Hand-over from the visit to the state road authority's roadworks depot.

They want a self-propelled, tracked, solar-powered speed camera for roadworks. Crews are at risk whenever someone sets up a camera beside live traffic, so this one is driven into place by remote control and left alone for weeks. The depot's own fitters will run and service the fleet. They need 12 a year.

**Getting there**
- Trailer bed 1.6 m wide and 2.5 m long. Two ramps, each 300 mm wide, outer edges 1,100 mm apart, at 15 degrees.
- At most 2,100 kg, and 3.2 m high in transit.
- 2 km/h on the flat. Mean ground pressure up to 40 kPa, for wet verges.
- It clears its own standing place of loose gravel 150 mm deep, and must not rock once parked.

**Enforcing**
- Carries up to 50 kg of instruments: camera, 24 GHz radar and flash. Each has a 250 x 116 mm face with four M5 threads at 220 x 90 mm; the deepest is 190 mm.
- They look out between 1.5 and 2.3 m above the road, in any direction without moving the tracks, with hand aiming of 10 degrees each way.
- Carries a 372 x 134 mm number plate.

**Power**
- Standing load 135 W at 24 V, day and night.
- Runs 45 hours without sun, and breaks even on a day of 5.5 kWh/m². The winter midday sun stands 40 degrees high.

**Left alone**
- Parked and stowed, it stands in gusts of 40 m/s. Anything raised to catch the sun lies down within 20 seconds if the controls lose power.
- Rain, dust and 45 °C. Tampering must raise an alarm.
- A stop on the machine and another on the remote.

Our shop builds small plant from plate, tube and sheet. Twelve a year will not carry press tools, and our brake cannot fold a deep, narrow channel.

---

**What the brief adds up to**

I work with 1,700 kg, or 16.7 kN. The standing load takes 135 W x 24 h = 3.24 kWh a day. Three load cases size the steel: the whole machine on one belt's outer edge, one blade corner holding up the front, and a gust on the raised array.

**A slewing body on an excavator-type base**

The camera must face any way without moving the tracks. Turning only the instruments would need windows all round, so the whole upper body turns on a slewing ring. A 15 kW diesel drives a hydraulic pump for travel and setting up; enforcement runs on batteries. Travel, widening, blade and slew are hydraulic. A rotary union with eight ways and a drain feeds the undercarriage. Nothing electrical goes below the ring, so it can turn endlessly without a slip ring.

**Belts, and a track that changes width**

The belts touch the ground over 1,152 mm. At 230 mm wide they give 16.7 / (2 x 1.152 x 0.23) = 31.5 kPa. Belts of 180 mm would give 40 kPa, with nothing in hand.

The ramps need a narrow track and the wind a wide one, so each track slides 155 mm: 990 mm overall on the ramps, 1,300 mm parked. Each has two solid 80 x 40 S355 legs, with 395 mm left in their sleeves at full width. With the whole machine on one belt's outer edge, 360 mm from the sleeve, the legs see 16,700 x 360 / 2 / 42,700 = 70 MPa. Drawing in needs an estimated 9 kN greased and 15 kN dry. The 50/25 cylinder pulls 23.6 kN at 160 bar.

The track frame's top and outer wall are one fold of 5 mm plate. The inner wall is welded on, because the brake cannot fold that channel. A recoil spring behind the idler is preloaded to 48 mm x 258 N/mm = 12.4 kN. A belt slips at about 0.7 x 8.3 = 5.8 kN, and the idler feels twice that. At 2,100 kg that makes 14.4 kN, and the spring gives 8 mm; whether the belt then skips teeth is to be tested.

**Driving and turning**

On the ramp, with a tenth of the weight as rolling drag, each sprocket needs 16.7 x (0.26 + 0.10) / 2 x 0.153 = 0.46 kN m. Turning on the spot with the tracks drawn in needs 0.7 x 16.7 x 1.152 / 4 / 0.76 x 0.153 = 0.68 kN m, plus 0.13 for the drag. The bought final drives give 1.25 kN m and have spring-applied brakes.

**One blade for gravel and for standing still**

Four jack legs would steady the machine but not clear stones. A 215 mm high blade does both. Its 63 mm cylinder gives 31 kN at 100 bar on a 0.2 m arm: 6.2 kN m, or about 7 kN at the edge. Lifting the front takes 16.7 x (0.55 + 0.14) / 1.715 = 6.7 kN with the body's heavy side over the blade; at the 160 bar relief the edge gives about 12 kN. Fully raised, the arm shrinks to 0.12 m, where only the blade's weight is left to hold. A load-holding valve keeps it set; how far it sinks over weeks is to be tested.

If one corner carries those 6.7 kN, 700 mm off centre, the two pivots 250 mm apart see 19 kN up and 19 kN down. A closed tube ties the 20 mm arms together against that twist.

**Turning the body**

The upper body is about 1,200 kg. With its centre 0.2 m off the axis on a 6 degree slope, it needs 250 N m. A 200 cm³ motor gives 370 N m, and 17 teeth in 96 make that about 2,000 N m. The ring's recess and the motor's bore are cut in one set-up, which fixes the gear mesh. The deck lies upside down for this, so the tall firewall is screwed on afterwards.

**Four panels on a 1.6 m trailer**

Four 200 W panels give 800 x 5.5 x 0.8 = 3.5 kWh, taking a fifth for losses. Two would give half and fail. Side by side, four are 2.6 m wide. Hinged wings would swing up through the wind, so two panels slide out from beneath the fixed pair. Stowed, the frame is 1,410 mm wide.

Each wing weighs about 15 kg and needs some 30 N to move. Its two splayed 250 N actuators give 425 N drawn in and 479 N fully out.

The array tilts to 30 degrees for the winter sun. One 3 kN electro-hydraulic actuator works on an arm of at least 0.89 m, giving 2,670 N m. The array's weight asks 150 x 9.81 x 0.31 = 460 N m, and a 25 m/s gust from behind an estimated 1,900 N m. A self-locking screw actuator would stay up when its power failed. This one is held by a powered valve; without current, an accumulator pulls it flat with 1 kN.

**Cabinet and instruments**

Posts and rails of 50 x 50 x 3 tube carry folded sheet covers. The instrument shelf is 4 mm steel with 36 mm flanges. Of 500 N at mid-span the front flange, being nearer, takes about 350 N. Alone it would see 350 x 928 / 4 / 864 = 94 MPa. Camera, radar and flash share one cradle, clamped by hand within 15 degrees each way. The pane is 5 mm thick, one wavelength in glass at 24 GHz, so the radar sees through it.

Four 12 V, 180 Ah batteries stand on the cabinet's floor. They hold 8.6 kWh, and four fifths of that lasts 51 hours.

**Making twelve a year**

Frames are laser-cut plate and sawn tube, welded; bearing seats are machined after welding, except that each blade arm is bored before it joins the beam. The cabinet's covers are mostly DC01 sheet, folded where they need it, and dishes for locks and screws are milled, since there are no press tools. Of our own pieces, only the boom bracket on the front wall is cast. Engine, pump, drives, ring, union, cylinders, slides and all electronics but one relay board are bought.

**Leads that move**

Each wing's lead lies in a free loop on a tray. Half the travel plus the half circle needs 320 + 229 = 549 mm; the loop has 570 mm. Array leads pass the tilt axis and enter through sealed glands.

**Assembly and service**

The blade is pinned to the centre frame, and the finished track units slide in. Union, ring, deck, slew motor and firewall follow, then engine, batteries, canopy, electronics, covers and array. A door in the hood reaches the oil and coolant fillers and the filters. A plugged hole in the deck passes over the ring's inner screws as the body turns.

**Check against the brief**

- Trailer: met with the window turned toward the blade. 1.41 m wide, about 2.15 m long, 2.81 m high, so within 3.2 m on a bed up to 0.38 m above the road; belts 990 mm over the ramps. Drawn fully in, each belt has only 15 mm of ramp left on its inner side; stopping 20 mm earlier gives 35 mm on both. The raised blade clears the slope: its edge stands 255 mm up where the ramp is 148 mm high.
- Mass: open until the counterweight is sized. Adding up the parts suggests nearer 1,850 kg than 1,700, so the first machine is weighed. The modelled instruments weigh 12 kg; the full 50 kg would leave about 210 kg for the counterweight.
- Speed: met, 2.4 km/h. Ground pressure: met, 31.5 kPa, or 34 at the higher mass and 39 at the full 2,100 kg.
- Gravel: the blade is taller than the layer and wider than the tracks; pushing is to be tested. Rocking: to be tested.
- Instruments: met for height, with ports from 1.71 to 2.08 m, for endless slew and for aim. The clamps allow 15 degrees each way. Tilted 10 degrees down, the flash's 30 degree beam reaches 25 degrees below level. From the flash's lower edge the window passes 27 degrees; ending 80 mm higher, it would pass only 4. The clamps must hold 50 kg on the move, which is to be tested. The cradle has four clearance holes for M5 at 220 x 90 mm for each face, and is open behind for the 190 mm depth. The number plate fits below the window.
- Without sun: met with new batteries, 51 hours against 45. A 12% loss of capacity uses that up, so the age at which to change them has to be worked out. Break-even: 3.5 against 3.24 kWh, thin and to be tested. The array tilts toward the camera's side, so tilting helps only when traffic comes from the sunny side. While the engine runs, its alternator can charge the bank too.
- Gust of 40 m/s, flat and wide: missed so far. 960 Pa on about 3 m², factor 1.3, at 1.5 m is 5.6 kN m. With the upper body's weight on the lee side, 16.7 x (0.55 - 0.14) = 6.8 kN m holds against it. Lift under the array is not in that sum; to be tested. That is only 1.2 times the gust where 1.5 is usual, so the upper body needs a counterweight low on its light side. Its size has to be worked out with lift and open wings counted, within the 2,100 kg. Fully tilted, the machine would tip at an estimated 29 m/s, so the controller stows the array at 15 m/s.
- Lying down without power: rated 15 seconds, in wind up to 20 m/s from behind; to be tested. The wings stay out. Since switching off brings the array down, fitters first raise it fully, press the machine's stop, which cuts the pump, and set a prop over the actuator's rod, between its tube and the array's lever: 520 mm long in a gap of 527, with a bolt behind the rod to keep it on. If the stop is released before the power is off, the controller may still drive the array down, so the prop bears the actuator's full 3 kN and 0.5 kN of the array's weight, about 6 MPa in a 60 x 40 x 5 tube with one narrow side sawn off. It is kept on the rear panel, and must be back there before the machine is left alone: with the prop on, the array cannot lie down.
- Stops: met on the machine, only in part on the remote. The machine's button also cuts the array's pump and wing drives, so the array stays where it is unless the controller lets it down in a high wind. The remote's stop cuts only the engine and the hydraulic valves, so the array can still move. It must open the safety relay too; how the array then works unattended, with the remote switched off, has to be worked out.
- Tampering: met, by four detectors, five cameras and switches on the side doors, the hatch and the engine door. With locks alone, the hatch and engine door could be forced without their opening raising an alarm.
- Rain, dust and 45 °C: seals and two filter fans are fitted; to be tested.

I have yet to draw the counterweight and the remote stop circuit into the model below. Both keep me from releasing it.

design.py (build123d, millimetres) builds the pieces and their assembly, and ends with product, the parts list, where each made piece names the folder of its shop programs. Its other words: bodies: what moves as one, the first standing still; joins: how the copies of a body hold; joints: a tree, each at 0 in the pose drawn; stops: copies that meet at the end of a range; loops: pins that close a linkage; couples: gears, screws, belts and cables; rolls: how it runs on the floor; springs: their two ends; cables: drawn only; order: each copy with the way it comes from, and how far; show: about six seconds of the product at work; along: threaded on before the wire is fixed; carries: the load of its use; yearly: how many are made in a year; spec: the ratings, loads, sizes and flows of such a product; drives: what moves each axis; tools: tool points with their payload. Part 1 of 7:

FILE: design.py
"""Tracked solar roadworks speed camera: a mini excavator base, a clad canopy and a sliding solar array."""
import functools
import math

from build123d import *


# ---------------------------------------------------------------- sizes: tracks
# The undercarriage lies along x with the blade at -x. In a track unit, y is measured outboard from the belt's middle.
SIDES = {"left": -1, "right": 1}
GAUGE, WIDENING = 1070, 155
LINK_PITCH, LINKS, SPROCKET_TEETH, BELT_W = 48, 68, 20, 230  # rubber track 230 x 48 x 68
TREAD_H, GUIDE_H, SPROCKET_T, TOOTH_H = 18, 24, 20, 17
AXLE_Z, SPROCKET_X = 180, 550
CORD_R, CORD_DEPTH = SPROCKET_TEETH * LINK_PITCH / (2 * math.pi), 15  # the belt has its pitch at the steel cords, this far under its inner face
BELT_R = CORD_R - CORD_DEPTH
WHEELBASE = (LINKS - SPROCKET_TEETH) * LINK_PITCH / 2
IDLER_X = SPROCKET_X - WHEELBASE
FRAME_X, FRAME_Z, FRAME_W, FRAME_T, FRAME_R = (-667, 358), (72, 245), 140, 5, 10
FRAME_OUT, FRAME_IN = FRAME_W / 2, FRAME_W / 2 - FRAME_T
ROLLER_XS, ROLLER_R, ROLLER_WAIST, ROLLER_GAP, ROLLER_BORE, SHAFT_HOLE = (-340, -52, 284), 48, 46, 36, 32, 28
ROLLER_Z = AXLE_Z - BELT_R + ROLLER_R
PIN_D, RUN_PLAY, PRESS, END_PLAY, LEAD_IN = 30, 0.06, 0.08, 0.5, 0.8
BUSH_D, BUSH_L, BUSH_FLANGE_D, BUSH_FLANGE_T = 36, 20, 46, 4  # one bush for rollers, idlers and blade
BUSH_BORE = PIN_D + PRESS  # closes to the pin's size when the bush is pressed in
SEAL_D, SEAL_T, SEAL_RING_D, SEAL_RING_L = 47, 7, 35, 13  # DIN 3760 seal 35 x 47 x 7 on a hardened ring 30 x 35 x 13
SEAL_END, OIL_WAY, CROSS_HOLE = 1.5, 6, 4
SEAL_BORE_L = SEAL_RING_L + END_PLAY + BUSH_FLANGE_T - SEAL_END
ROLLER_HALF = FRAME_IN - SEAL_END
BOSS_D, IDLER_HUB_D, IDLER_T = 56, 60, 20
PLUG_HOLE, PLUG_SEAT = 20, (15, 5)  # the idler's filling plug lies sunk in its shaft
YOKE_T, YOKE_H, YOKE_X = 20, 60, (IDLER_X - 40, IDLER_X + 147)
YOKE_OUT = FRAME_IN - END_PLAY
IDLER_HALF = YOKE_OUT - YOKE_T - SEAL_END
GUIDE_X, GUIDE_T, GUIDE_SCREWS = (-600, -400), 20, [(-522, 122), (-470, 122), (-418, 122)]
UPPER_GUIDE_X, UPPER_GUIDE_T = (FRAME_X[0] + 7, GUIDE_X[1]), 12
ADJUSTER_X, ADJUSTER_L, RECOIL = YOKE_X[1] + YOKE_T, 105, 20
TAKE_UP, SLACKEN, GREASE_VALVE = 10, 40, 57  # the adjuster's stroke each way, and its valve's place along it
SPRING_D, SPRING_WIRE, SPRING_COILS, SPRING_FITTED, SPRING_FREE = 100, 20, 12, 352, 400  # 258 N/mm: 12.4 kN as fitted and 17.6 on the stop
SPRING_X = ADJUSTER_X + ADJUSTER_L
BULKHEAD_X, PLATE_T, HEAVY_T = SPRING_X + SPRING_FITTED, 10, 12
VALVE_COVER_X, VALVE_COVER_Z, VALVE_COVER_SCREWS = (-492, -313), (146, 222), [(-328, 207), (-328, 161)]
EAR_L, EAR_H, EAR_T, EAR_BOLTS = 86, 120, 10, [(-25, 32), (25, 32)]  # bolted on
WEB_XS, WEB_Z, WEB_HOLE, SPRING_WEB_Z, SPRING_WEB_HOLE = (110, 224), 142, 50, 95, SPRING_D + 6
SKID_X, SKID_TOP = -32, AXLE_Z + BELT_R - GUIDE_H - 1
DRIVE_SPIGOT, DRIVE_FLANGE, DRIVE_PCD, DRIVE_FLANGE_T, DRIVE_BOLTS, SPROCKET_BOLTS = 140, 180, 160, 16, 8, 9
DRIVE_BACK, DRIVE_FACE, RING_GEAR_D, SUN_D = -150, 100, 120, (20, 26)
DRIVE_RATIO = (1 + RING_GEAR_D / SUN_D[0]) * (1 + RING_GEAR_D / SUN_D[1]) - 1
HUB_BEARING_YS = (-26, -6)
GUARD_R, GUARD_X, GUARD_Y, COVER_T = 106, 425, -170, 3
MOTOR_PLATE_T, MOTOR_PLATE_X = 15, WEB_XS[1] + 16
MOTOR_PLATE_Y = -FRAME_OUT - MOTOR_PLATE_T
POST_D, POST_HOLE = 14, 16
BRAKE_VALVE_X, BRAKE_VALVE_H, BRAKE_VALVE_T, BRAKE_VALVE_SCREWS = (-112, -36), 92, 40, [(-50, -25), (-50, 25)]
# Four sleeves lie side by side, so that the legs of the two tracks pass each other; the left track has the right one's legs, turned half round.
LEG_XS, LEG_Z, LEG_W, LEG_H, LEG_R, LEG_L = (-140, 200), 175, 40, 80, 4, 570  # round-edged flat 80 x 40
SLEEVE_W, SLEEVE_H, SLEEVE_WALL, SLEEVE_HALF, SLEEVE_NIPPLE = 60, 100, 8, 290, 250  # RHS 100 x 60 x 8: 2 mm of play each side of a leg
SPREAD_X, SPREAD_PIN_Y, SPREAD_BARREL, SPREAD_BOLTS = 55, 405, 60, 30
SPREAD_FORK, SPREAD_PIN_D, SPREAD_SLOT, SPREAD_FLOAT = 40, 16, 16.5, 4  # the lug floats in the rod's fork, so the legs' play does not bend the rod
SPREAD_CAP, SPREAD_VALVE, SPREAD_PORTS, SPREAD_PIPE, SPREAD_PIPE_D = -237, 30, (-14, 14), 35.5, 8  # both ports lie in the cap, and a pipe on top feeds the rod side

# ---------------------------------------------------------------- sizes: centre frame, blade and slewing ring
CENTRE_X, CENTRE_Y, CENTRE_Z, TOP_Y = 260, 180, (115, 260), 240
PEDESTAL_D, PEDESTAL_T, PEDESTAL_SEAM, PEDESTAL_Z, SEAT_D, SEAT_Z = 460, 8, (0.2, 359.8), CENTRE_Z[1] + PLATE_T, 472, (392, 412)
PILOT_H, PILOT_PLAY, SEAT_BORE, DECK_RECESS_D = 2, 0.1, 380, 456  # the slewing ring sits in a faced recess above and below
RING_Z = SEAT_Z[1] - PILOT_H
SLEW_MODULE, RING_TEETH, PINION_TEETH, BACKLASH, PINION_W = 4, 96, 17, 0.4, 56
RING_D, RACE_D, RING_H, RING_PCDS, RING_BOLTS = 530, 461, 50, (424, 500), 16
INNER_RING_D = RACE_D - 1
RACE_NIPPLE_ANGLES = (-94, -79)
SOCKET_HOLE, SOCKET_ANGLE = 30, 55  # a plugged hole in the deck passes over each of the inner ring's screws as the body slews
GEAR_GREASE, GREASE_POINT, GREASE_BLOCK = (0, SLEW_MODULE * RING_TEETH / 2), (0, 555), (16, 18)  # over the ring's teeth, and inside the engine door
SLEW_MOTOR_R, SLEW_MOTOR_ANGLE, SLEW_SHAFT_D, SLEW_SPIGOT, SLEW_MOTOR_PCD = SLEW_MODULE * (RING_TEETH - PINION_TEETH) / 2, -60, 32, 100, 132
PINION_Z, KEY_W, KEY_H, KEY_L, KEYWAY_TO = RING_Z + 2, 10, 8, 50, 19.3
UNION_D, UNION_PCD, UNION_STEM, UNION_FLATS, UNION_PORT_Z = 130, 160, 112, 104, 243
UNION_PORT_PCD, UNION_TOP, UNION_PLAY, UNION_PORT_PITCH, ADAPTER_L = 80, 600, 1, 24, 15  # eight G3/8 ports round a drain; the lower ones stand so many degrees apart
BLADE_PIVOT, ARM_Y, ARM_T, FORK_GAP = (-320, 170), 125, 20, 53
BLADE_BRACE_AT = (-620, 154)  # the sleeves' section, laid flat between the arms under the cylinder
BOSS_HALF = FORK_GAP / 2 - END_PLAY - BUSH_FLANGE_T
FORK_OUT = FORK_GAP / 2 + HEAVY_T
PIN_L, PIN_HEAD, PIN_HOLE, NIPPLE_HOLE = 2 * FORK_OUT + END_PLAY, (38, 6), 22, 9
RAM_BASE, RAM_TIP = (-520, 330), (-1010, 215)
RAM_L, RAM_TUBE, RAM_BORE, RAM_ROD = math.dist(RAM_BASE, RAM_TIP), (40, 290), 63, 35
BRACKET_CAP, BRACKET_CAP_T, BRACKET_CAP_AT = (230, 90), 6, 10  # the plate over the two brackets, and how far from the ring seat it starts
BOARD_CENTRE, BOARD_R, BOARD_T, BLADE_H, BLADE_HALF, WING_END = (-1345, 130), 220, 6, 215, 495, 700
BEAM_X, BEAM_W, BEAM_H = BOARD_CENTRE[0] + BOARD_R + BOARD_T, 60, 100
WING_BOLT_YS, FENDER_Y, BLADE_LIP = (320, 465), (285, 490), (26, 6)
WING_EAR_T, WING_EAR_GAP, CRUSH_D, CRUSH_HOLE, CRUSH_WALL, CRUSH_L = 15, 106, 24, 24.25, 3, 105.6
WASHER_D, WASHER_T = 44, 5

# ---------------------------------------------------------------- sizes: upper body
# The upper body has its window toward -y and stands slewed on the undercarriage.
SLEWED = -15
DECK_Z, DECK_X, DECK_Y = (470, 485), 492, (-425, 585)
SKIN_X, BAND_T, BAND_Z, BAND_R, BAND_GAP, BAND_SEAM = 495, 3, (473, 755), 35, 96, -307
BUMPER_W, BUMPER_H, BUMPER_WALL, BUMPER_R, BUMPER_END = 15, 50, 2, 5, 510
SKIRT_Z, SKIRT_SEAM = DECK_Z[0] + BUMPER_H + 2, 77
FLOOR_T, FIREWALL_Y, FIREWALL_T, LID_Z, RIB_X = 5, 115, 5, 1250, 158
FLOOR_Z = BAND_Z[1] - FLOOR_T
BAND_SCREWS = {1: (128, 611), -1: (-178, 644)}
BAND_CREASES, BAND_STEP = (165, 258), 8  # the right band steps forward toward the boom bracket
BAND_TOP_SCREWS, SKIRT_TOP_SCREWS = [(278, -404), (310, -404)], [(472, -260), (472, 30)]
FLOOR_FRONT_SCREWS, FLOOR_REAR_SCREWS = [(side * (RIB_X + HEAVY_T / 2), -404) for side in (-1, 1)], [(x, 102) for x in (-450, -320, 320, 450)]
FLOOR_FRONT, FLOOR_NOTCH, LEDGE, FIREWALL_SCREW_ZS = DECK_Y[0] + 4, (335, -327), (25, 10), (520, 620, 720)  # the canopy's front feet go down through the notches
CABINET_SEAL, SEAL_SQUEEZE, SILL_SEAL = (10, 12), 2.5, (8, 15)  # foam, squeezed by a quarter
SILL_Z, SILL_T, SILL_H, SILL_GAP = 764, 3, 22, 5.8  # its upstand leans with the front panel, the gap behind it
FLOOR_WAY, LID_WAY, WAY_D, FIREWALL_WAY_D, LEAD_HOLE = (400, -130), (380, 420), 60, 90, 16  # cable ways
FLOOR_WAYS = {(0, 0): 12, (0, -17): 4}  # each cable's place in a sealed entry, and its size
LID_WAYS = {(-13, 10): 12, (13, 10): 12, (0, -7): 8, (-17, -10): 5, (0, -20): 5, (17, -10): 5, (0, 23): 4}
DUCT_WAYS = {(0, 0): 5}
LID_MAT_T = 25
FILLER, LEVEL_SLOT, VENT_X, VENT_Z, VENT_PITCH, VENTS = (-212, 560), (-330, 575), (-285, -200), 642, 18, 5
HATCH_Y, HATCH_Z, HATCH_GAP, HATCH_LOCK, HATCH_CUP = (-268, 50), (545, 728), 2, (-91, 697), (-140, 697)
HINGE_GAP, LEAF_L, LEAF_W, LEAF_T, HATCH_RIVETS = 9, 163, (20, 46), 1.5, [(18, 590), (18, 611)]
HATCH_R, DISH_D, DISH_DEPTH = 12, 48, 1  # the dishes round the hatch's lock and the engine panel's screws are milled, not pressed
HATCH_STOP, LOCK_REACH = (36, 33, 150), HATCH_Z[1] - HATCH_LOCK[1]
HATCH_SWITCH = 20  # from the hatch's inner face to the middle of its switch, which senses it across 7 mm
BRACKET_Z, BRACKET_W, BRACKET_H, BRACKET_REACH, BRACKET_NOSE, KINGPIN_D, BRACKET_LUGS = 621, 180, 268, 140, 55, 50, (70, 46)
BRACKET_BACK, BRACKET_WEB, BRACKET_CHEEK, BRACKET_COLLAR, BRACKET_ROUND, BRACKET_SCREW_HOLE = 22, 72, (45, 61), (47, 5), 4, 16  # the collars run back to the plate, so that the pattern draws
HOSE_OVAL, TIE_DOWN, TIE_DOWN_T = (78, 120), (350, -440), 20
ENGINE_PANEL_SCREWS, ENGINE_PANEL_STUDS, CLEAT_T = [(128, 552), (456, 552)], [(160, 1175), (440, 1222)], 8
CLEAT_TOP = ENGINE_PANEL_SCREWS[0][1] + 20
TAIL_T, TAIL_TOP, HOOD_T, HOOD_KNEE, HOOD_SCREW_Z = 5, 660, BAND_T, 1200, 645
TAIL_Y = DECK_Y[1] + TAIL_T
HOOD_TOP, UPSTAND_Y, UPSTAND_H, UPSTAND_SEAL = LID_Z + BAND_T + HOOD_T, (541, 544), 30, (8, 25)  # the rear panel laps the upstand and squeezes the foam on it to 6
ENGINE_DOOR_U, ENGINE_DOOR_Z, ENGINE_DOOR_HINGES = (-430, 350), (690, 1170), (790, 1070)  # u runs to the right as seen from behind
ENGINE_DOOR_LOCK, ENGINE_DOOR_CUP = [(ENGINE_DOOR_U[0] + u, ENGINE_DOOR_Z[1] - LOCK_REACH) for u in (120, 70)]
LOUVRE, LOUVRE_PITCH = 10, 20

# ---------------------------------------------------------------- sizes: canopy and cladding
TUBE, TUBE_WALL, TUBE_R, POST_X = 50, 3, 6, 464
POST_IN, POST_OUT = POST_X - TUBE / 2, POST_X + TUBE / 2
FRONT_POST_Y, REAR_POST_Y, POST_LEAN, RAIL_BEND, ROOF_Z, ROOF_T = -365, 525, 2, 180, 2340, 3
FOOT_Z, FOOT_BOLT_XS = DECK_Z[1] + HEAVY_T, (365, 410)
BACK_Y = REAR_POST_Y + TUBE / 2
BEND_Z = ROOF_Z - TUBE / 2 - RAIL_BEND
POST_L = (BEND_Z + RAIL_BEND * math.sin(math.radians(POST_LEAN)) - FOOT_Z) / math.cos(math.radians(POST_LEAN))
BEND_Y = FRONT_POST_Y + POST_L * math.sin(math.radians(POST_LEAN)) + RAIL_BEND * math.cos(math.radians(POST_LEAN))
CROSSBAR_SCREW_X, BACKPLATE_ZS, SHELF_Z, ROOF_BAR_Y = 340, (1450, 2100), 1597, 60
SHELF_SCREW_YS, REAR_SCREW_ZS = (-240, 0), (1300, 1780, 2250)
FRONT_Y, FRONT_Z, FRONT_LEAN, FRONT_X, FRONT_H, SHEET_T = -447, 760, 3, 513, 1407, 2.5
WINDOW_W, WINDOW_H, WINDOW_R, WINDOW_AT, WINDOW_LIP = 452, 542, 42, 1100, 12  # low enough for the flash's beam at 10 degrees down
PANE_T = 5  # one wavelength in glass at 24 GHz, so that the radar sees through it
POST_COVER, POST_COVER_T = ((408, 495), (1212, 1320)), 2
FRONT_SCREW_X, FRONT_SCREW_ZS, SMALL_SCREW, BROW = 420, (72, 715, 1285), (409, 1160), 36
FRONT_DOME, DOME_D, DOME_SCREWS = (352, 1330), 110, [(0, -38), (0, 38)]
FRONT_DETECTOR, DETECTOR_SCREWS = (-35, 298), [(0, -80), (0, 80)]
NUMBER_PLATE, NUMBER_PLATE_AT, NUMBER_PLATE_SCREWS = (372, 134), (-15, 74), [(-170, 52), (170, 52)]
NOTCH_DEPTH, HANDRAIL_X, HANDRAIL_D, HANDRAIL_AT, HANDRAIL_OUT, HANDRAIL_R, HANDRAIL_ACCESS = 85, 472, 20, (305, 1455), 88, 30, 15
HINGE_AT, HINGE_LEAN, HINGE_STATIONS, HINGE_REACH, HINGE_HALF = (512, -344, FRONT_Z), 5, (106, 582, 1316), 9, 50
DOOR_X, DOOR_BOTTOM, DOOR_REAR, DOOR_STEP = 561, 762, 476, [(88, 1154), (214, 1260)]
DOOR_CROWN, DOOR_CROWN_R, RIM_X = (370, 2339), 4200, 498
DOOR_IN = DOOR_X - SHEET_T
DOOR_DOME, DOOR_BOLTS = (158, 2250), [(-128, 2146), (370, 2146), (-197, 1403), (370, 1403), (-98, 889)]
BRACE_W, BRACE_T, DOOR_SEAL_T = 44, 6, 8
# The stay's pins lie across the hinge line, outward and rearward from it, all
DOOR_RANGE, STAY_STATION, STAY_LUG_REACH, STAY_EYE, STAY_PIN_D = 100, 1450, 23.5, 20, 8
STAY_ON_FRAME, STAY_ON_DOOR = (POST_OUT - HINGE_AT[0] - STAY_LUG_REACH, 580), (DOOR_IN - HINGE_AT[0] - STAY_LUG_REACH, 170)
HINGE_SEAL_D, HINGE_SEAL_Z, DOOR_LIFT = 20, (2, 1520), 28
LATCHES, LATCH_FLANGE, LATCH_PAN, LATCH_KEEP, LATCH_THROW = [(342, 1747), (-47, 1043)], (98, 118), ((-28, 38), (-42, 42)), 45, 12
LATCH_SCREWS, LATCH_HOOK = [(u, v) for u in (-41, 41) for v in (-51, 51)], 8
LATCH_BOLT_T, LATCH_RAMP = 16, 12  # the ramp is longer than the hook, so the frame's edge lands on it
SIDE_DETECTOR, REAR_DOME, REAR_DETECTOR = (238, 934), (-300, 2207), (-425, 1000)
STOP_AT, STOP_SCREWS, STOP_WAY = (514, 1370), [(0, -22), (0, 22)], 12
FAN_ZS, FAN_SCREWS = (1357, 2207), [(-52, -52), (52, 52)]
WORK_LIGHT, LIGHT_TAB_Y, EYE_Y = (370, 2275), -345, -100
GLANDS, GLAND_HOLE = [(-70, -40), (70, -40)], 50
GLAND_WAYS = {(7, 10): 8, (-7, 10): 8, (-9, -9): 6, (9, -9): 6}
REAR_GLAND, REAR_GLAND_HOLE, REAR_GLAND_WAYS = (130, 1740), 32, {(0, 6): 8, (0, -7): 5}

# ---------------------------------------------------------------- sizes: inside, all
CRANK_Y, CRANK_Z, ENGINE_FEET, MOUNT_H, PUMP_X = 350, 680, [(x, y) for x in (-250, 60) for y in (168, 552)], 55, 180
PUMP_BOLTS, SILENCER_Z = [(CRANK_Y - 73, CRANK_Z), (CRANK_Y + 73, CRANK_Z)], 1100
PUMP_PILOT_L, PUMP_HOLE = 9.5, 14.3  # SAE J744 B two-bolt flange
TAILPIPE, TAILPIPE_Z, TAILPIPE_END, TAILPIPE_D, TAILPIPE_BEND, TAILPIPE_NOTCH = (-100, 520), 590, TAIL_Y + 20, 38, 45, 76
SUMP_Z, SUMP_DRAIN, TANK_DRAIN, DRAIN_HOLE, DRAIN_PLUG = CRANK_Z - 165, (-70, CRANK_Y), (360, 200), 70, (19, 9)  # a plug over each hole in the deck
FAN_AT, FAN_D, FAN_X, FAN_PLAY = (CRANK_Y - 20, CRANK_Z + 140), 280, (-332, -310), 8  # the play at the tips lets the engine shake on its mounts
RADIATOR_X, RADIATOR_Y, RADIATOR_TOP, CORE_Z, COOLER_PIPES = (-410, -350), (173, 451), 1040, (600, 960), [(155, 780), (155, 900)]
DUCT_Y, DUCT_Z, DUCT_T, DUCT_LEAD, DUCT_SEAL, DUCT_GAP = (138, 486), (578, 1100), 2, (-470, 175), (12, 10), 7  # the duct squeezes its foam seal to the gap
INLET_PITCH, INLET_BANKS = 15, [((146, 306), (592, 802)), ((318, 478), (592, 802)), ((146, 188), (817, 1087)), ((288, 478), (817, 1087))]
PUMP_INLET, TANK_OUTLET, STUB_L, SUCTION_D = (280, 710), (400, 540), 40, 32
TANK_X, TANK_Y, TANK_TOP, COOLER_X, COOLER_Y = (265, 450), (130, 272), 1085, (RADIATOR_X[0] - 40, RADIATOR_X[0]), (215, RADIATOR_Y[1])
COOLER_PORT_X = RADIATOR_X[0] + 16  # the pipes end short of the foot's bolt, which a socket reaches from above
VALVE_TOP, VALVE_SECTIONS, VALVE_PORT_XS = 610, range(-230, 0, 46), (320, 370)
RADIATOR_FEET, OIL_TANK_FEET = [(-380, 152), (-380, 472)], [(300, 292), (350, 292), (245, 215)]
FUEL_TANK_FEET, VALVE_FEET, FOOT_T = [(-455, -280), (-455, 20)], [(x, y) for x in (290, 400) for y in (-275, 45)], 8
BATTERY, BATTERY_Y, BATTERIES, TIE_RODS = (560, 125, 316), -332.5, 4, [(x, y) for x in (-312, 312) for y in (-270, -20)]
POLES, POLE_TOP, FUSE_H, SLEEVING_T = [(BATTERY[0] / 2 - 30, y) for y in (-30, 30)], BATTERY[2] - 12, 30, 1.5
BATTERY_TOP, BATTERY_STOP, BATTERY_BAR = BAND_Z[1] + BATTERY[2], (6, 20, 300), (25, 12)
BATTERY_GAP, BATTERY_PAD_T = FIREWALL_Y - BATTERY_Y - (BATTERIES - 0.5) * BATTERY[1], 12
STARTER, STARTER_AT, STARTER_FEET, STARTER_POLES = (90, 372, 180), (-385, -105), [(x, y) for x in (-58, 58) for y in (-125, 135)], [(-22, 160), (22, 160)]
SHELF_T, PAN_Y, PAN_CLAMP_R, AIM, AIM_T, AIM_HOLE = 4, -175, 70, 15, 5, 8.4
AIM_Z, CRADLE, CRADLE_FACE, TILT_CLAMP_R = 1895, (380, 440), -85, 70
YOKE_Z = SHELF_Z + SHELF_T
INSTRUMENTS = {"camera": 135, "radar": 0, "flash": -140}
INSTRUMENT_SCREWS = [(x, z) for x in (-110, 110) for z in (-45, 45)]
BACKPLATE_Y, BACKPLATE_T = REAR_POST_Y - TUBE / 2, 3
# Units on the backplate: middle (x, z), and width, height, depth.
UNITS = {"Solar charger": ((-230, 1980), (190, 240, 90)), "Machine controller": ((-250, 1740), (170, 140, 50)), "Radio receiver": ((-10, 1990), (120, 160, 55)), "Router": ((220, 2000), (200, 120, 45)),
         "Computer": ((195, 1770), (300, 200, 90))}
UNIT_EAR = 12
RAIL_AT, RAIL_L, RAIL_SCREWS = (0, 1540), 700, [(-338, 0), (338, 0)]
# Units on the rail: the middle of each copy, and its width.
RAIL_UNITS = {"Solar breaker": ([-300], 36), "Breaker row": ([-200], 144), "Negative bar": ([-45], 144), "Contactor": ([58, 114], 54), "Fuse block": ([180], 72), "Safety relay": ([241], 45), "Converter": ([298], 64)}
BOARD_AT, BOARD, BOARD_PCB_T, STANDOFF_H, STANDOFF_D = (-60, 1745), (110, 100), 1.6, 12, 4.2
BOARD_HOLES = [(x, y) for x in (-49, 0, 49) for y in (-44, 44)]
BOARD_OUTPUT_XS, BOARD_SUPPLY_X, BOARD_CONTROL_X = (-23, 23), -25, 23
# Units on the engine lid, from the rear: middle (x, y), and width, depth, height.
LID_UNITS = {"Charge relay": ((150, 340), (80, 70, 50)), "Load disconnect": ((120, 220), (80, 70, 60)), "Battery isolator": ((280, 190), (70, 90, 60))}
JUNCTION, DOOR_SWITCH, DOOR_SWITCH_SCREWS = (120, 100, 55), (452, 2000), [(0, -15), (0, 15)]

# ---------------------------------------------------------------- sizes: solar array
# The array's own origin is the middle of the carrier's underside.
ARRAY_Y, ARRAY_Z, BAR, BAR_WALL, BAR_R = 10, 2430, 40, 3, 5
CARRIER_X, CARRIER_Y = 705, 860
RUNG_YS, BEACON_AT = (-560, -235, 130, 450), (590, 60)
BEACON_SCREWS = [(-35, 0), (35, 0)]
TILT_PIVOT, TILT_PIN_D, CHEEK_T, CHEEK_GAP, TILT_RANGE = (-300, ARRAY_Z + BAR / 2), 20, 5, 45, 30
TILT_SLEEVE_D, SLEEVE_PLAY, SLEEVE_WELD, TILT_BUSH_D, TILT_BUSH_L, TILT_BUSH_FLANGE = 28, 0.2, 1, 23, 15, 1.5
WELD_PLAY = 1  # each side, between two weldments
TILT_SLEEVE_HALF = CHEEK_GAP / 2 - TILT_BUSH_FLANGE - WELD_PLAY
JACK_BASE, JACK_TIP, JACK_GAP, JACK_PIN_D, JACK_LUG_H = (625, 1648), (693, 2405), 20, 12, 38  # 760 apart with the array flat and 1260 at full tilt
PROP, PROP_AT, PROP_SCREWS, PROP_BOLT = (40, 50, 5, 520), (300, 1900), [(0, -150), (0, 150)], 39  # width, depth, wall and length; its place on the rear panel
MAST_H, MAST_HEAD, MAST_HEAD_T, ANTENNA_AT, WIND_SENSOR_AT = 260, (320, 100), 5, (-105, CARRIER_Y + 50), (105, CARRIER_Y + 50)
BUFFER_AT = (380, ARRAY_Y + RUNG_YS[-1])
PANEL, PANEL_FLANGE, FIXED_PANEL, WING_PANEL, WING_TRAVEL = (640, 1688, 30), 45, (330, 166), (980, 126), 640
SIDE_PLATE_Y, SIDE_PLATE_T, SIDE_PLATE_X, SIDE_PLATE_TOP = 850, 3, (2, 695), 198
SPACER_T = SIDE_PLATE_Y - PANEL[1] / 2  # picked from 4 to 8 to suit the panel and the carrier
PANEL_SCREW_XS, PANEL_SCREW_Z = (-270, -135, 0, 135, 270), 20
CLEAT_SCREWS = [(32, 58), (658, 58)]
SLIDE_X, SLIDE_L, INNER_RAIL_L, SLIDE_Z, SLIDE_T, SLIDE_SCREW_XS = 340, 650, 630, 98, 19, (-180, -115, 115, 180)
SIDE_PLATE_SCREWS = [(x, SLIDE_Z) for x in (165, 230, 420, 590, 655)]
WING_SCREW_XS, WING_SCREW_Y, WING_FLOAT = (-250, 0, 250), 810, 3  # slots let each wing angle find its slide
PUSHER_BASE, PUSHER_TIP, PUSHER_Z, PUSHER_EYE, PUSHER_PIN_D, PUSHER_POST_D = (40, 170), (1283, 545), 104, 20, 8, 20
PUSHER_L, PUSHER_TUBE = math.dist(PUSHER_BASE, PUSHER_TIP), 668
TIP_SCREW_YS = (-25, 25)
WING_LEAD_D, WING_LEAD_Y, WING_CLIP_XS, LEAD_BAR, LEAD_BAR_Y = 9, -40, (860, 1030), (630, 30, 6), -50
CLIP_D, CLIP_W, CLIP_EAR, CLIP_T = 12, 12, 17, 1
BAR_PIN_D, BAR_PIN_L, BAR_PIN_X, BAR_PIN_PLAY, BAR_FLOAT = 5, 10, 285, 0.3, 2  # two pins locate the lead bar on the panel's lips
TRAY_X, TRAY_W, TRAY_H, TRAY_T = (120, 600), 300, 20, 2
TRAY_CLIP, LOOP_X = (WING_CLIP_XS[0] - WING_TRAVEL / 2, 90), 450  # the lead's fixed end lies at the middle of the wing's travel

# ---------------------------------------------------------------- sizes: standard parts
PITCH = {3: 0.5, 4: 0.7, 5: 0.8, 6: 1, 8: 1.25, 10: 1.5, 12: 1.75, 16: 2, 20: 2.5}
CLEAR = {3: 3.4, 4: 4.5, 5: 5.5, 6: 6.6, 8: 9, 10: 11, 12: 13.5, 16: 17.5, 20: 22}
HEXAGON = {4: (7, 2.8, 3.2), 5: (8, 3.5, 4.7), 6: (10, 4, 5.2), 8: (13, 5.3, 6.8), 10: (16, 6.4, 8.4), 12: (18, 7.5, 10.8), 16: (24, 10, 14.8), 20: (30, 12.5, 18)}  # flats, head, nut
BUTTON = {3: (5.7, 1.65), 4: (7.6, 2.2), 5: (9.5, 2.75), 6: (10.5, 3.3), 8: (14, 4.4)}
LOCK_NUT = {8: 9.2, 10: 11.4, 12: 14.4, 16: 19.6, 20: 24}  # height over the collar
RIVET_NUT = {4: (6, 8), 5: (7, 9), 6: (9, 11)}  # hole, length as set
RIVET_HOLE = {d: hole for d, (hole, _) in RIVET_NUT.items()}
CAP = {6: 10, 8: 13, 10: 16, 12: 18}
WASHER, WAVE_WASHER = {12: (13, 24, 2.5)}, {8: (8.4, 16, 0.5)}
SHOULDER = {8: (6, 11, 13, 5.5), 10: (8, 13, 16, 7), 12: (10, 16, 18, 9), 16: (12, 18, 24, 11), 20: (16, 22, 30, 14)}  # ISO 7379: thread, its length, head, its height


# ---------------------------------------------------------------- sketches and features
# A sketch across x is drawn in (y, z), one across y in (x, z), one across z in (x, y).
WAYS = {"x": Vector(1, 0, 0), "y": Vector(0, 1, 0), "z": Vector(0, 0, 1)}


def across(axis, at):
    return {"x": Plane.YZ.offset(at), "y": Plane.XZ.offset(-at), "z": Plane.XY.offset(at)}[axis]


def spot(axis, at, centre):
    u, v = centre
    return {"x": (at, u, v), "y": (u, at, v), "z": (u, v, at)}[axis]


def polar(radius, angle, centre=(0, 0)):
    return centre[0] + radius * math.cos(math.radians(angle)), centre[1] + radius * math.sin(math.radians(angle))


def circle_of(diameter, count, start=0, centre=(0, 0)):
    return [polar(diameter / 2, start + 360 * k / count, centre) for k in range(count)]


def about(centre, offsets):
    return [(centre[0] + u, centre[1] + v) for u, v in offsets]


def both(*points):
    """The points and their mirror images."""
    return [(side * u, v) for side in (-1, 1) for u, v in points]


def outline(*corners):
    """A polygon; a corner (u, v, radius) is rounded."""
    ends = []
    for before, corner, after in zip(corners[-1:] + corners, corners, corners[1:] + corners[:1]):
        here = Vector(corner[:2])
        if len(corner) == 2:
            ends.append((here, None, here))
            continue
        a, b = (Vector(before[:2]) - here).normalized(), (Vector(after[:2]) - here).normalized()
        half, radius = math.radians(a.get_angle(b)) / 2, corner[2]
        ends.append((here + a * (radius / math.tan(half)), here + (a + b).normalized() * (radius / math.sin(half) - radius), here + b * (radius / math.tan(half))))
    with BuildSketch() as sketch:
        with BuildLine():
            for (start, middle, end), following in zip(ends, ends[1:] + ends[:1]):
                if middle is not None:
                    ThreePointArc(start, middle, end)
                if (following[0] - end).length > 1e-5:
                    Line(end, following[0])
        make_face()
    return sketch.sketch


def arc(centre, radius, start, end):
    """Two corners that take an outline along an arc, from one angle to the other."""
    quarter = (end - start) / 4
    return [(*polar(radius / math.cos(math.radians(quarter)), start + k * quarter, centre), radius) for k in (1, 3)]


def round_end(before, centre, radius, after):
    """Corners that take an outline anticlockwise round a pin, tangent from one point to the next."""
    start, end = (math.degrees(math.atan2(p[1] - centre[1], p[0] - centre[0]) + way * math.acos(radius / math.dist(p[:2], centre))) for p, way in ((before, 1), (after, -1)))
    return [before, *arc(centre, radius, start, start + (end - start) % 360), after]


def oblong(u, v, radius=0):
    corners = [(u[0], v[0]), (u[1], v[0]), (u[1], v[1]), (u[0], v[1])]
    return outline(*[(*c, radius) if radius else c for c in corners])


def centred(width, height, radius=0, centre=(0, 0)):
    return oblong(span(width, centre[0]), span(height, centre[1]), radius)


def span(size, middle=0):
    return middle - size / 2, middle + size / 2


def discs(centres, diameter):
    with BuildSketch() as sketch:
        with Locations(*centres):
            Circle(diameter / 2)
    return sketch.sketch


def slots(centres, length, width, angle=0):
    with BuildSketch() as sketch:
        with Locations(*centres):
            SlotOverall(length, width, rotation=angle)
    return sketch.sketch


def arc_slot(centre, radius, angle, sweep, width):
    with BuildSketch() as sketch:
        SlotArc(Edge.make_three_point_arc(*[polar(radius, angle + k * sweep, centre) for k in (-1, 0, 1)]), width)
    return sketch.sketch


def hexagon(flats, centre=(0, 0)):
    return outline(*circle_of(flats / math.cos(math.pi / 6), 6, 0, centre))


def box_section(width, height, wall, radius, centre=(0, 0)):
    with BuildSketch() as sketch:
        with Locations(centre):
            RectangleRounded(width, height, radius)
            RectangleRounded(width - 2 * wall, height - 2 * wall, radius - wall, mode=Mode.SUBTRACT)
    return sketch.sketch


def bent(thickness, radius, *points):
    """The section of a folded strip. The points follow one face, and the metal lies to their left; (u, v, r) has its own inside radius."""
    ways = [(Vector(b[:2]) - Vector(a[:2])).normalized() for a, b in zip(points, points[1:])]
    face, back = [], []
    for point, a, b in zip(points, ways[:1] + ways, ways + ways[-1:]):
        shift = Vector(-a.Y - b.Y, a.X + b.X) * (thickness / (1 + a.dot(b)))
        turn, inside = a.cross(b).Z, point[2] if len(point) > 2 else radius
        radii = [(), ()] if abs(turn) < 1e-9 else [(inside + thickness,), (inside,)][:: 1 if turn > 0 else -1]
        face.append((*point[:2], *radii[0]))
        back.append((point[0] + shift.X, point[1] + shift.Y, *radii[1]))
    return outline(*face, *back[::-1])


def rolled(centre, radius, thickness, start, end):
    """The section of a rolled plate; radius is its inside."""
    outer = radius + thickness
    return outline(polar(outer, start, centre), *arc(centre, outer, start, end), polar(outer, end, centre), polar(radius, end, centre), *arc(centre, radius, end, start), polar(radius, start, centre))


def involute(teeth, root, tip, thinning):
    """A spur gear of the slewing module with 20 degree flanks, one tooth on +x."""
    pitch = SLEW_MODULE * teeth / 2
    base, unwound = pitch * math.cos(math.radians(20)), lambda angle: math.tan(angle) - angle
    half = lambda r: math.degrees((math.pi * SLEW_MODULE / 2 - thinning) / (2 * pitch) + unwound(math.radians(20)) - unwound(math.acos(min(base / r, 1))))
    foot = max(base, root)
    radii = [foot + (tip - foot) * share for share in (0, 0.1, 0.3, 0.6, 1)]
    with BuildSketch() as sketch:
        with BuildLine():
            for k in range(teeth):
                middle, following = 360 * k / teeth, 360 * (k + 1) / teeth
                for way in (-1, 1):
                    flank = [polar(r, middle + way * half(r)) for r in radii]
                    Spline(*flank) if root < base else ThreePointArc(flank[0], flank[3], flank[4])
                    if root < base:
                        Line(polar(root, middle + way * half(foot)), flank[0])
                RadiusArc(polar(tip, middle - half(tip)), polar(tip, middle + half(tip)), -tip)
                RadiusArc(polar(root, middle + half(foot)), polar(root, following - half(foot)), -root)
        make_face()
        if root < base:
            fillet([corner for corner in sketch.vertices() if Vector(corner).length < root + 0.01], 0.45 * SLEW_MODULE)
    return sketch.sketch


def pad(axis, reach, sketch, mode=Mode.ADD):
    """Extrudes a sketch along an axis, from one coordinate to another."""
    extrude(across(axis, min(reach)) * sketch, amount=abs(reach[1] - reach[0]), dir=WAYS[axis], mode=mode)


def cut(axis, reach, sketch):
    pad(axis, reach, sketch, Mode.SUBTRACT)


def drill(axis, reach, centres, diameter):
    cut(axis, reach, discs(centres, diameter))


def bore(axis, reach, centre, diameter):
    """A fitting hole with a lead-in at both ends."""
    r, (start, end) = diameter / 2, reach
    section = outline((0, start), (r + LEAD_IN, start), (r, start + LEAD_IN), (r, end - LEAD_IN), (r + LEAD_IN, end), (0, end))
    place = Plane(spot(axis, 0, centre), z_dir=WAYS[axis])
    revolve(place.location * (Plane.XZ * section), Axis(place.origin, WAYS[axis]), mode=Mode.SUBTRACT)


def boss(axis, reach, centres, diameter):
    pad(axis, reach, discs(centres, diameter))


def turn(*profile, mode=Mode.ADD):
    """Revolves a profile of (radius, z) about z."""
    revolve(Plane.XZ * outline(*profile), Axis.Z, mode=mode)


def flange(start, end, outward, toward, length, thickness, radius, angle=90):
    """Folds a flange on to a sheet's edge. start and end lie on the outer face; outward points away from the sheet, toward to its inner face."""
    start, outward = Vector(start), Vector(outward).normalized()
    knee = (radius + thickness) * math.tan(math.radians(angle / 2))
    tip = polar(length, angle, (knee, 0))
    section = bent(thickness, radius, (0, 0), (knee, 0), tip)
    run = Vector(end) - start
    extrude(Plane(start, x_dir=outward, z_dir=outward.cross(Vector(toward))) * section, amount=run.length, dir=run.normalized())


def threads(axis, reach, centres, diameter, male=False, pitch=None):
    """Threads of a bought part, from the mouth inward."""
    return [{"male": male, "d": diameter, "pitch": pitch or PITCH[diameter], "from": spot(axis, reach[0], c), "to": spot(axis, reach[1], c)} for c in centres]


def tap(holes):
    for hole in holes:
        start, run = Vector(hole["from"]), Vector(hole["to"]) - Vector(hole["from"])
        extrude(Plane(start, z_dir=run) * discs([(0, 0)], hole["d"]), amount=run.length, dir=run.normalized(), mode=Mode.ADD if hole["male"] else Mode.SUBTRACT)


def other_hand(piece, plane=Plane.YZ):
    with BuildPart() as mirrored:
        add(piece.mirror(plane))
    return mirrored.part


AXIS = [(0, 0)]


# ---------------------------------------------------------------- standard parts
def make_bolt(d, length):
    flats, head, _ = HEXAGON[d]
    with BuildPart() as bolt:
        boss("z", (-length, 0), AXIS, d)
        pad("z", (0, head), hexagon(flats))
    return bolt.part


def make_cap_screw(d, length):
    with BuildPart() as screw:
        boss("z", (-length, 0), AXIS, d)
        boss("z", (0, d), AXIS, CAP[d])
        cut("z", (d / 2, d), hexagon(0.8 * d))
    return screw.part


def make_button_screw(d, length):
    head, height = BUTTON[d]
    with BuildPart() as screw:
        turn((0, -length), (d / 2, -length), (d / 2, 0), (head / 2, 0), (head / 2, 0.25 * height), (0.38 * d, height), (0, height))
        cut("z", (0.4 * height, height), hexagon(0.6 * d))
    return screw.part


def make_security_screw(d, length):
    """A button screw with a pin in its socket."""
    with BuildPart() as screw:
        add(make_button_screw(d, length))
        boss("z", (0, BUTTON[d][1]), AXIS, 0.25 * d)
    return screw.part


def make_shoulder_screw(d, length):
    thread, thread_l, head, height = SHOULDER[d]
    with BuildPart() as screw:
        turn((0, -length - thread_l), (thread / 2, -length - thread_l), (thread / 2, -length), ((d - RUN_PLAY) / 2, -length), ((d - RUN_PLAY) / 2, 0), (head / 2, 0), (head / 2, height), (0, height))
        cut("z", (0.4 * height, height), hexagon(d / 2))
    return screw.part


def make_nut(d):
    flats, _, height = HEXAGON[d]
    with BuildPart() as nut:
        pad("z", (0, height), hexagon(flats))
        drill("z", (0, height), AXIS, d)
    return nut.part


def make_lock_nut(d):
    flats, _, height = HEXAGON[d]
    with BuildPart() as nut:
        pad("z", (0, height), hexagon(flats))
        boss("z", (height, LOCK_NUT[d]), AXIS, 0.9 * flats)
        drill("z", (0, LOCK_NUT[d]), AXIS, d)
    return nut.part


def rivet_thread(d):
    length = RIVET_NUT[d][1]
    return threads("z", (d + 0.5 - length, -length), AXIS, d)


def make_rivet_nut(d):
    """Flush with the sheet at z = 0."""
    hole, length = RIVET_NUT[d]
    with BuildPart() as nut:
        boss("z", (-length, 0), AXIS, hole)  # without the bulge that setting raises behind the sheet
        drill("z", (d + 0.5 - length, 0), AXIS, d + 0.4)
        tap(rivet_thread(d))
    return nut.part


def make_rivet(d, grip):
    with BuildPart() as rivet:
        turn((d / 2, 0), (0.875 * d, 0), (0.6 * d, 0.4 * d), (0, 0.6 * d), (0, -grip - 0.6 * d), (0.6 * d, -grip - 0.4 * d), (0.875 * d, -grip), (d / 2, -grip))
    return rivet.part


NIPPLE_THREAD = threads("z", (0, -5.5), AXIS, 6, True)


def make_grease_nipple():
    """DIN 71412 A."""
    with BuildPart() as nipple:
        pad("z", (0, 3), hexagon(7))
        turn((0, 3), (2.4, 3), (2.4, 5), (3.25, 6.5), (2.2, 10), (0, 10))
        tap(NIPPLE_THREAD)
    return nipple.part


def make_ring(bore, outside, height):
    """Washers, standoffs and other plain rings, standing on z = 0."""
    with BuildPart() as ring:
        boss("z", (0, height), AXIS, outside)
        drill("z", (0, height), AXIS, bore)
    return ring.part


def make_rod(d, start, end):
    """Studs, set screws and threaded rods."""
    with BuildPart() as rod:
        boss("z", (start, end), AXIS, d)
    return rod.part


# ---------------------------------------------------------------- track units
def make_rubber_track():
    """Endless belt with staggered tread bars, two rows of guide horns and a sprocket hole at each link."""
    def link(number):
        run = number * LINK_PITCH % (LINKS * LINK_PITCH / 2)
        wrap = min(run / CORD_R, math.pi)
        half_turn = 180 * (number >= LINKS / 2)
        middle = Pos((SPROCKET_X + IDLER_X) / 2, 0, AXLE_Z) * Rot(0, half_turn, 0)
        return middle * Pos(WHEELBASE / 2, 0, 0) * Rot(0, math.degrees(wrap), 0) * Pos(run - wrap * CORD_R, 0, BELT_R)

    def frustum(foot, top, heights):
        with BuildPart() as block:
            loft([across("z", z) * outline(*corners) for z, corners in zip(heights, (foot, top))], ruled=True)
        return block.part

    carcass, edge = AXLE_Z - BELT_R - TREAD_H, BELT_W / 2 - 1
    bar = frustum([(-14, 15), (14, 15), (32, 55), (26, edge), (-26, edge), (-32, 55)], [(-7, 19), (7, 19), (23, 55), (17, edge - 12), (-17, edge - 12), (-23, 55)], (carcass - 4, carcass + TREAD_H))
    horn = frustum([(-14, 14), (14, 14), (14, 33), (-14, 33)], [(-8, 16), (8, 16), (8, 29), (-8, 29)], (2, -GUIDE_H))
    hole = frustum(*[[(-14, -12), (14, -12), (14, 12), (-14, 12)]] * 2, (-3, carcass + 1))
    middle = [((SPROCKET_X + IDLER_X) / 2, AXLE_Z)]  # the upper run has no sag
    with BuildPart() as track:
        pad("y", span(BELT_W), slots(middle, WHEELBASE + 2 * (BELT_R + carcass), 2 * (BELT_R + carcass)))
        cut("y", span(BELT_W), slots(middle, WHEELBASE + 2 * BELT_R, 2 * BELT_R))
        fillet(track.edges().group_by(Axis.Y)[0] + track.edges().group_by(Axis.Y)[-1], 0.9)
        add([link(k + 0.5) * hole for k in range(LINKS)], mode=Mode.SUBTRACT)
        add([link(k) * Rot(0, 0, 180 * k) * bar for k in range(LINKS)])
        add([link(k) * Rot(0, 0, half_turn) * horn for k in range(LINKS) for half_turn in (0, 180)])
    return track.part


FRAME_NOSE = [(FRAME_X[0], FRAME_Z[0] + 45), (FRAME_X[0] + 70, FRAME_Z[0])]


def frame_holes(reach):
    drill("y", reach, [(x, ROLLER_Z) for x in ROLLER_XS], CLEAR[12])
    drill("y", reach, GUIDE_SCREWS, CLEAR[8])

def make_right_track_frame():
    """The top and the outer wall in one fold."""
    (front, _), (bottom, top), wall = FRAME_X, FRAME_Z, (FRAME_IN, FRAME_OUT)
    with BuildPart() as frame:
        pad("x", FRAME_X, bent(FRAME_T, FRAME_R, (FRAME_OUT, bottom), (FRAME_OUT, top), (-FRAME_OUT, top)))
        cut("y", wall, outline((front, bottom), *FRAME_NOSE[::-1]))
        cut("z", (top - FRAME_T, top), oblong((front - 20, IDLER_X + 145 + SLACKEN), span(IDLER_T + 10), 10))
        frame_holes(wall)
        cut("y", wall, centred(60, 46, 10, (ADJUSTER_X + GREASE_VALVE, AXLE_Z)))  # reaches the grease valve
        drill("y", wall, VALVE_COVER_SCREWS, 8)
    return frame.part


def make_inner_wall():  # welded on, as the channel is too deep for the brake
    (front, rear), (bottom, top) = FRAME_X, FRAME_Z
    with BuildPart() as wall:
        pad("y", span(FRAME_T), outline(*FRAME_NOSE, (rear, bottom), (rear, top - FRAME_T), (front, top - FRAME_T)))
        frame_holes(span(FRAME_T))
    return wall.part


def make_left_track_frame():
    return other_hand(make_right_track_frame(), Plane.XZ)


def make_upper_guide():
    """Stands under the frame's top, which takes the idler's load from it in compression. It is welded along its inner side while the channel is still open."""
    (front, rear), low, top = UPPER_GUIDE_X, AXLE_Z + YOKE_H / 2 + END_PLAY, FRAME_Z[1] - FRAME_T
    with BuildPart() as guide:
        pad("y", span(UPPER_GUIDE_T), outline((front, low + 4), (front + 12, low), (rear, low), (rear, top), (front, top)))
    return guide.part


def make_lower_guide():
    with BuildPart() as guide:
        pad("y", span(GUIDE_T), oblong(GUIDE_X, (GUIDE_SCREWS[0][1] - 16, AXLE_Z - YOKE_H / 2 - END_PLAY), 3))
        drill("y", span(GUIDE_T), GUIDE_SCREWS, 8)
    return guide.part


def make_spring_bulkhead():
    top = FRAME_Z[1] - FRAME_T
    with BuildPart() as bulkhead:
        pad("x", (0, HEAVY_T), outline((-FRAME_IN, 125), (FRAME_IN, 125), (FRAME_IN, top, FRAME_R), (-FRAME_IN, top, FRAME_R)))
        drill("x", (0, HEAVY_T), [(0, AXLE_Z)], 20.5)
    return bulkhead.part


def frame_web(bottom, hole):
    """Ties the inner wall to the top and the outer wall."""
    top = FRAME_Z[1] - FRAME_T
    with BuildPart() as web:
        pad("x", span(PLATE_T), outline((-FRAME_IN, bottom), (FRAME_IN, bottom), (FRAME_IN, top, FRAME_R), (-FRAME_IN, top, FRAME_R)))
        drill("x", span(PLATE_T), [(0, AXLE_Z)], hole)
    return web.part


def make_frame_web():
    """One each side of the rear leg; the tie rod recoils through the first, and a long socket reaches its nut through both."""
    return frame_web(WEB_Z, WEB_HOLE)


def make_spring_web():
    """Behind the front leg, round the recoil spring."""
    return frame_web(SPRING_WEB_Z, SPRING_WEB_HOLE)


def make_frame_end():
    with BuildPart() as end:
        pad("x", span(PLATE_T), outline((-FRAME_OUT, FRAME_Z[0]), (FRAME_OUT, FRAME_Z[0]), (FRAME_OUT, FRAME_Z[1], FRAME_R + FRAME_T), (-FRAME_OUT, FRAME_Z[1], FRAME_R + FRAME_T)))
        drill("x", span(PLATE_T), [(y, AXLE_Z + z) for z, y in EAR_BOLTS], CLEAR[10])
    return end.part


def make_lashing_ear():
    """Stands on the frame's end, along z outboard; bolted on after the sprocket."""
    with BuildPart() as ear:
        pad("y", span(EAR_H), bent(EAR_T, 16, (EAR_L, FRAME_OUT), (0, FRAME_OUT), (0, -30)))
        for side in (-1, 1):
            cut("z", (FRAME_OUT - EAR_T, FRAME_OUT), outline((EAR_L - 28, side * EAR_H / 2), (EAR_L, side * EAR_H / 2), (EAR_L, side * (EAR_H / 2 - 28))))
        cut("z", (FRAME_OUT - EAR_T, FRAME_OUT), slots([(EAR_L - 29, 0)], 68, 22, 90))
        drill("x", (0, EAR_T), EAR_BOLTS, 10)
    return ear.part


def make_belt_skid():
    """The upper run slides on it."""
    rise = SKID_TOP - FRAME_Z[1]
    with BuildPart() as skid:
        pad("y", span(80), bent(FRAME_T, FRAME_R, (65, 0), (65, rise), (-65, rise), (-65, 0)))
    return skid.part


COVER_POSTS = [polar(GUARD_R - FRAME_T - POST_D / 2 - 3, angle) for angle in (-67.5, 67.5)] + [(GUARD_X - SPROCKET_X + 14, z) for z in (-84, 84)]
CASING_BOLTS, HUB_BOLTS = circle_of(DRIVE_PCD, DRIVE_BOLTS), circle_of(DRIVE_PCD, SPROCKET_BOLTS, 90)


def make_motor_plate():
    """Around the sprocket's axis; the bore takes the final drive's 140 spigot, and the nose reaches the frame's web."""
    nose, end, radius, reach = MOTOR_PLATE_X - SPROCKET_X, FRAME_X[1] - SPROCKET_X, GUARD_R + 6, span(MOTOR_PLATE_T)
    with BuildPart() as plate:
        pad("y", reach, outline((nose, -68), (end - 50, -68), (end - 10, -radius), *arc((0, 0), radius, -90, 90), (end + 50, radius), (end - 50, 55), (nose, 55)))
        bore("y", reach, (0, 0), DRIVE_SPIGOT)
        drill("y", reach, CASING_BOLTS, CLEAR[10])
    return plate.part


def make_motor_guard():
    front = GUARD_X - SPROCKET_X
    with BuildPart() as guard:
        pad("y", span(MOTOR_PLATE_Y - GUARD_Y), bent(FRAME_T, GUARD_R - FRAME_T, (front, -GUARD_R), (GUARD_R, -GUARD_R), (GUARD_R, GUARD_R), (front, GUARD_R)))
    return guard.part


def tapped_post(diameter, length):
    r = diameter / 2
    with BuildPart() as post:
        turn((0, 0), (r, 0), (r, length - 0.5), (r - 0.5, length), (0, length))
        drill("z", (length - POST_HOLE, length), AXIS, 6)
    return post.part


def make_cover_post():
    return tapped_post(POST_D, MOTOR_PLATE_Y - GUARD_Y)


def make_motor_cover():
    front, radius = GUARD_X - SPROCKET_X, GUARD_R - 3
    with BuildPart() as cover:
        pad("y", span(COVER_T), outline((front, -radius, 8), *arc((0, 0), radius, -90, 90), (front, radius, 8)))
        cut("y", span(COVER_T), oblong((BRAKE_VALVE_X[0] - 2, BRAKE_VALVE_X[1] + 2), span(BRAKE_VALVE_H + 4), 4))
        drill("y", span(COVER_T), COVER_POSTS, CLEAR[6])
    return cover.part


def make_valve_cover():
    with BuildPart() as cover:
        pad("y", span(COVER_T), oblong(VALVE_COVER_X, VALVE_COVER_Z, 6))
        drill("y", span(COVER_T), VALVE_COVER_SCREWS, CLEAR[8])
    return cover.part


def make_track_leg():
    with BuildPart() as leg:
        pad("y", span(LEG_L), centred(LEG_W, LEG_H, LEG_R))
    return leg.part


def make_leg_plate():
    """Doubles the inner wall; its windows space the two legs for welding."""
    with BuildPart() as plate:
        pad("y", span(HEAVY_T), oblong((LEG_XS[0] - 50, LEG_XS[1] + 34), span(LEG_H + 40, LEG_Z), 8))
        for x in LEG_XS:
            cut("y", span(HEAVY_T), centred(LEG_W + 0.4, LEG_H + 0.4, LEG_R, (x, LEG_Z)))
    return plate.part


def make_spreader_lug():
    root = GAUGE / 2 - FRAME_OUT - HEAVY_T - SPREAD_PIN_Y
    with BuildPart() as lug:
        pad("z", span(HEAVY_T), outline(*round_end((-40, root), (0, 0), 24, (40, root))))
        cut("z", span(HEAVY_T), slots(AXIS, SPREAD_SLOT + 2 * SPREAD_FLOAT, SPREAD_SLOT))
    return lug.part


def make_sprocket():
    """The belt's inner face lies on the root circle, and its cords on the pitch circle."""
    tooth = outline((BELT_R - 6, -11), (BELT_R - 0.6, -11), (BELT_R + TOOTH_H, -5.5, 4), (BELT_R + TOOTH_H, 5.5, 4), (BELT_R - 0.6, 11), (BELT_R - 6, 11))
    with BuildPart() as sprocket:
        with BuildSketch(Plane.XY.offset(-SPROCKET_T / 2)):
            Circle(BELT_R)
            with PolarLocations(0, SPROCKET_TEETH, 180 / SPROCKET_TEETH):
                add(tooth)
        extrude(amount=SPROCKET_T)
        bore("z", span(SPROCKET_T), (0, 0), DRIVE_SPIGOT)
        drill("z", span(SPROCKET_T), HUB_BOLTS, CLEAR[10])
    return sprocket.part


def make_idler_wheel():
    with BuildPart() as wheel:
        boss("z", span(IDLER_T), AXIS, 2 * BELT_R)
        drill("z", span(IDLER_T), AXIS, IDLER_HUB_D + 0.3)
        drill("z", span(IDLER_T), circle_of(160, 5), 50)
    return wheel.part


def sealed_bore(half):
    """One half of a wheel's bore, from the middle out: the room for grease, the bush's seat and the seal's."""
    shoulder, seat = half - SEAL_BORE_L, BUSH_D / 2
    return [(ROLLER_BORE / 2, shoulder - BUSH_L - 1), (seat, shoulder - BUSH_L - 1), (seat, shoulder - 1), (seat + 1, shoulder), (SEAL_D / 2, shoulder), (SEAL_D / 2, half - 1), (SEAL_D / 2 + 1, half)]


def make_idler_hub():
    """Its seats are bored after the wheel is welded on; one bore runs through for both bushes."""
    half = [*sealed_bore(IDLER_HALF)[2:], (IDLER_HUB_D / 2 - 1, IDLER_HALF), (IDLER_HUB_D / 2, IDLER_HALF - 1)]
    with BuildPart() as hub:
        turn(*half, *[(r, -z) for r, z in half[::-1]])
    return hub.part


def make_bush():
    """The flange stands on z = 0."""
    inside, r = BUSH_BORE / 2, (BUSH_D + PRESS) / 2
    with BuildPart() as bush:
        turn((inside, -BUSH_L), (r - 0.5, -BUSH_L), (r, 1 - BUSH_L), (r, 0), (BUSH_FLANGE_D / 2, 0), (BUSH_FLANGE_D / 2, BUSH_FLANGE_T), (inside + 0.5, BUSH_FLANGE_T), (inside, BUSH_FLANGE_T - 0.5))
    return bush.part


def make_shaft_seal():
    """Its outer face is z = 0."""
    inside, r = SEAL_RING_D / 2, (SEAL_D + PRESS) / 2
    with BuildPart() as seal:
        turn((inside, 0), (inside, -SEAL_T), (inside + 2, -SEAL_T), (inside + 2, -2), (r - 2, -2), (r - 2, -SEAL_T), (r, -SEAL_T), (r, 0))
    return seal.part


def make_seal_ring():
    """The seal runs on it, and the bush's flange thrusts against it."""
    return make_ring(PIN_D, SEAL_RING_D, SEAL_RING_L)


def make_roller():
    """Runs on the belt each side of the guide horns."""
    half = [*sealed_bore(ROLLER_HALF), (ROLLER_R - 2, ROLLER_HALF), (ROLLER_R, ROLLER_HALF - 2), (ROLLER_R, ROLLER_GAP), (ROLLER_WAIST / 2, ROLLER_GAP)]
    with BuildPart() as roller:
        turn(*half, *[(r, -z) for r, z in half[::-1]])
    return roller.part


def drilled_shaft(half):
    """Grease goes in at the upper end and out between the bushes."""
    r = (PIN_D - RUN_PLAY) / 2
    turn((0, -half), (r - 1, -half), (r, 1 - half), (r, half - 1), (r - 1, half), (0, half))
    drill("z", (-CROSS_HOLE, half), AXIS, OIL_WAY)
    drill("x", span(PIN_D), AXIS, CROSS_HOLE)


def make_roller_shaft():
    """Its outer bolt is also the filling plug."""
    with BuildPart() as shaft:
        drilled_shaft(FRAME_IN)
        for end in (-1, 1):
            drill("z", (end * FRAME_IN, end * (FRAME_IN - SHAFT_HOLE)), AXIS, 12)
    return shaft.part


def make_idler_shaft():
    half = YOKE_OUT - END_PLAY
    with BuildPart() as shaft:
        drilled_shaft(half)
        drill("z", (half - PLUG_HOLE, half), AXIS, 8)
        drill("z", (half - PLUG_SEAT[1], half), AXIS, PLUG_SEAT[0])
    return shaft.part


def make_yoke_bar():
    """Around the idler's axis."""
    front, rear = (x - IDLER_X for x in YOKE_X)
    with BuildPart() as bar:
        pad("y", span(YOKE_T), outline((front, -YOKE_H / 2, 8), (rear, -YOKE_H / 2), (rear, YOKE_H / 2), (front, YOKE_H / 2, 8)))
        bore("y", span(YOKE_T), (0, 0), PIN_D)
        drill("x", (front, 0), AXIS, 8)
    return bar.part


def make_yoke_plate():
    with BuildPart() as plate:
        pad("x", (-YOKE_T, 0), centred(2 * YOKE_OUT, YOKE_H))
        drill("x", (-YOKE_T, 0), AXIS, 16)
    return plate.part
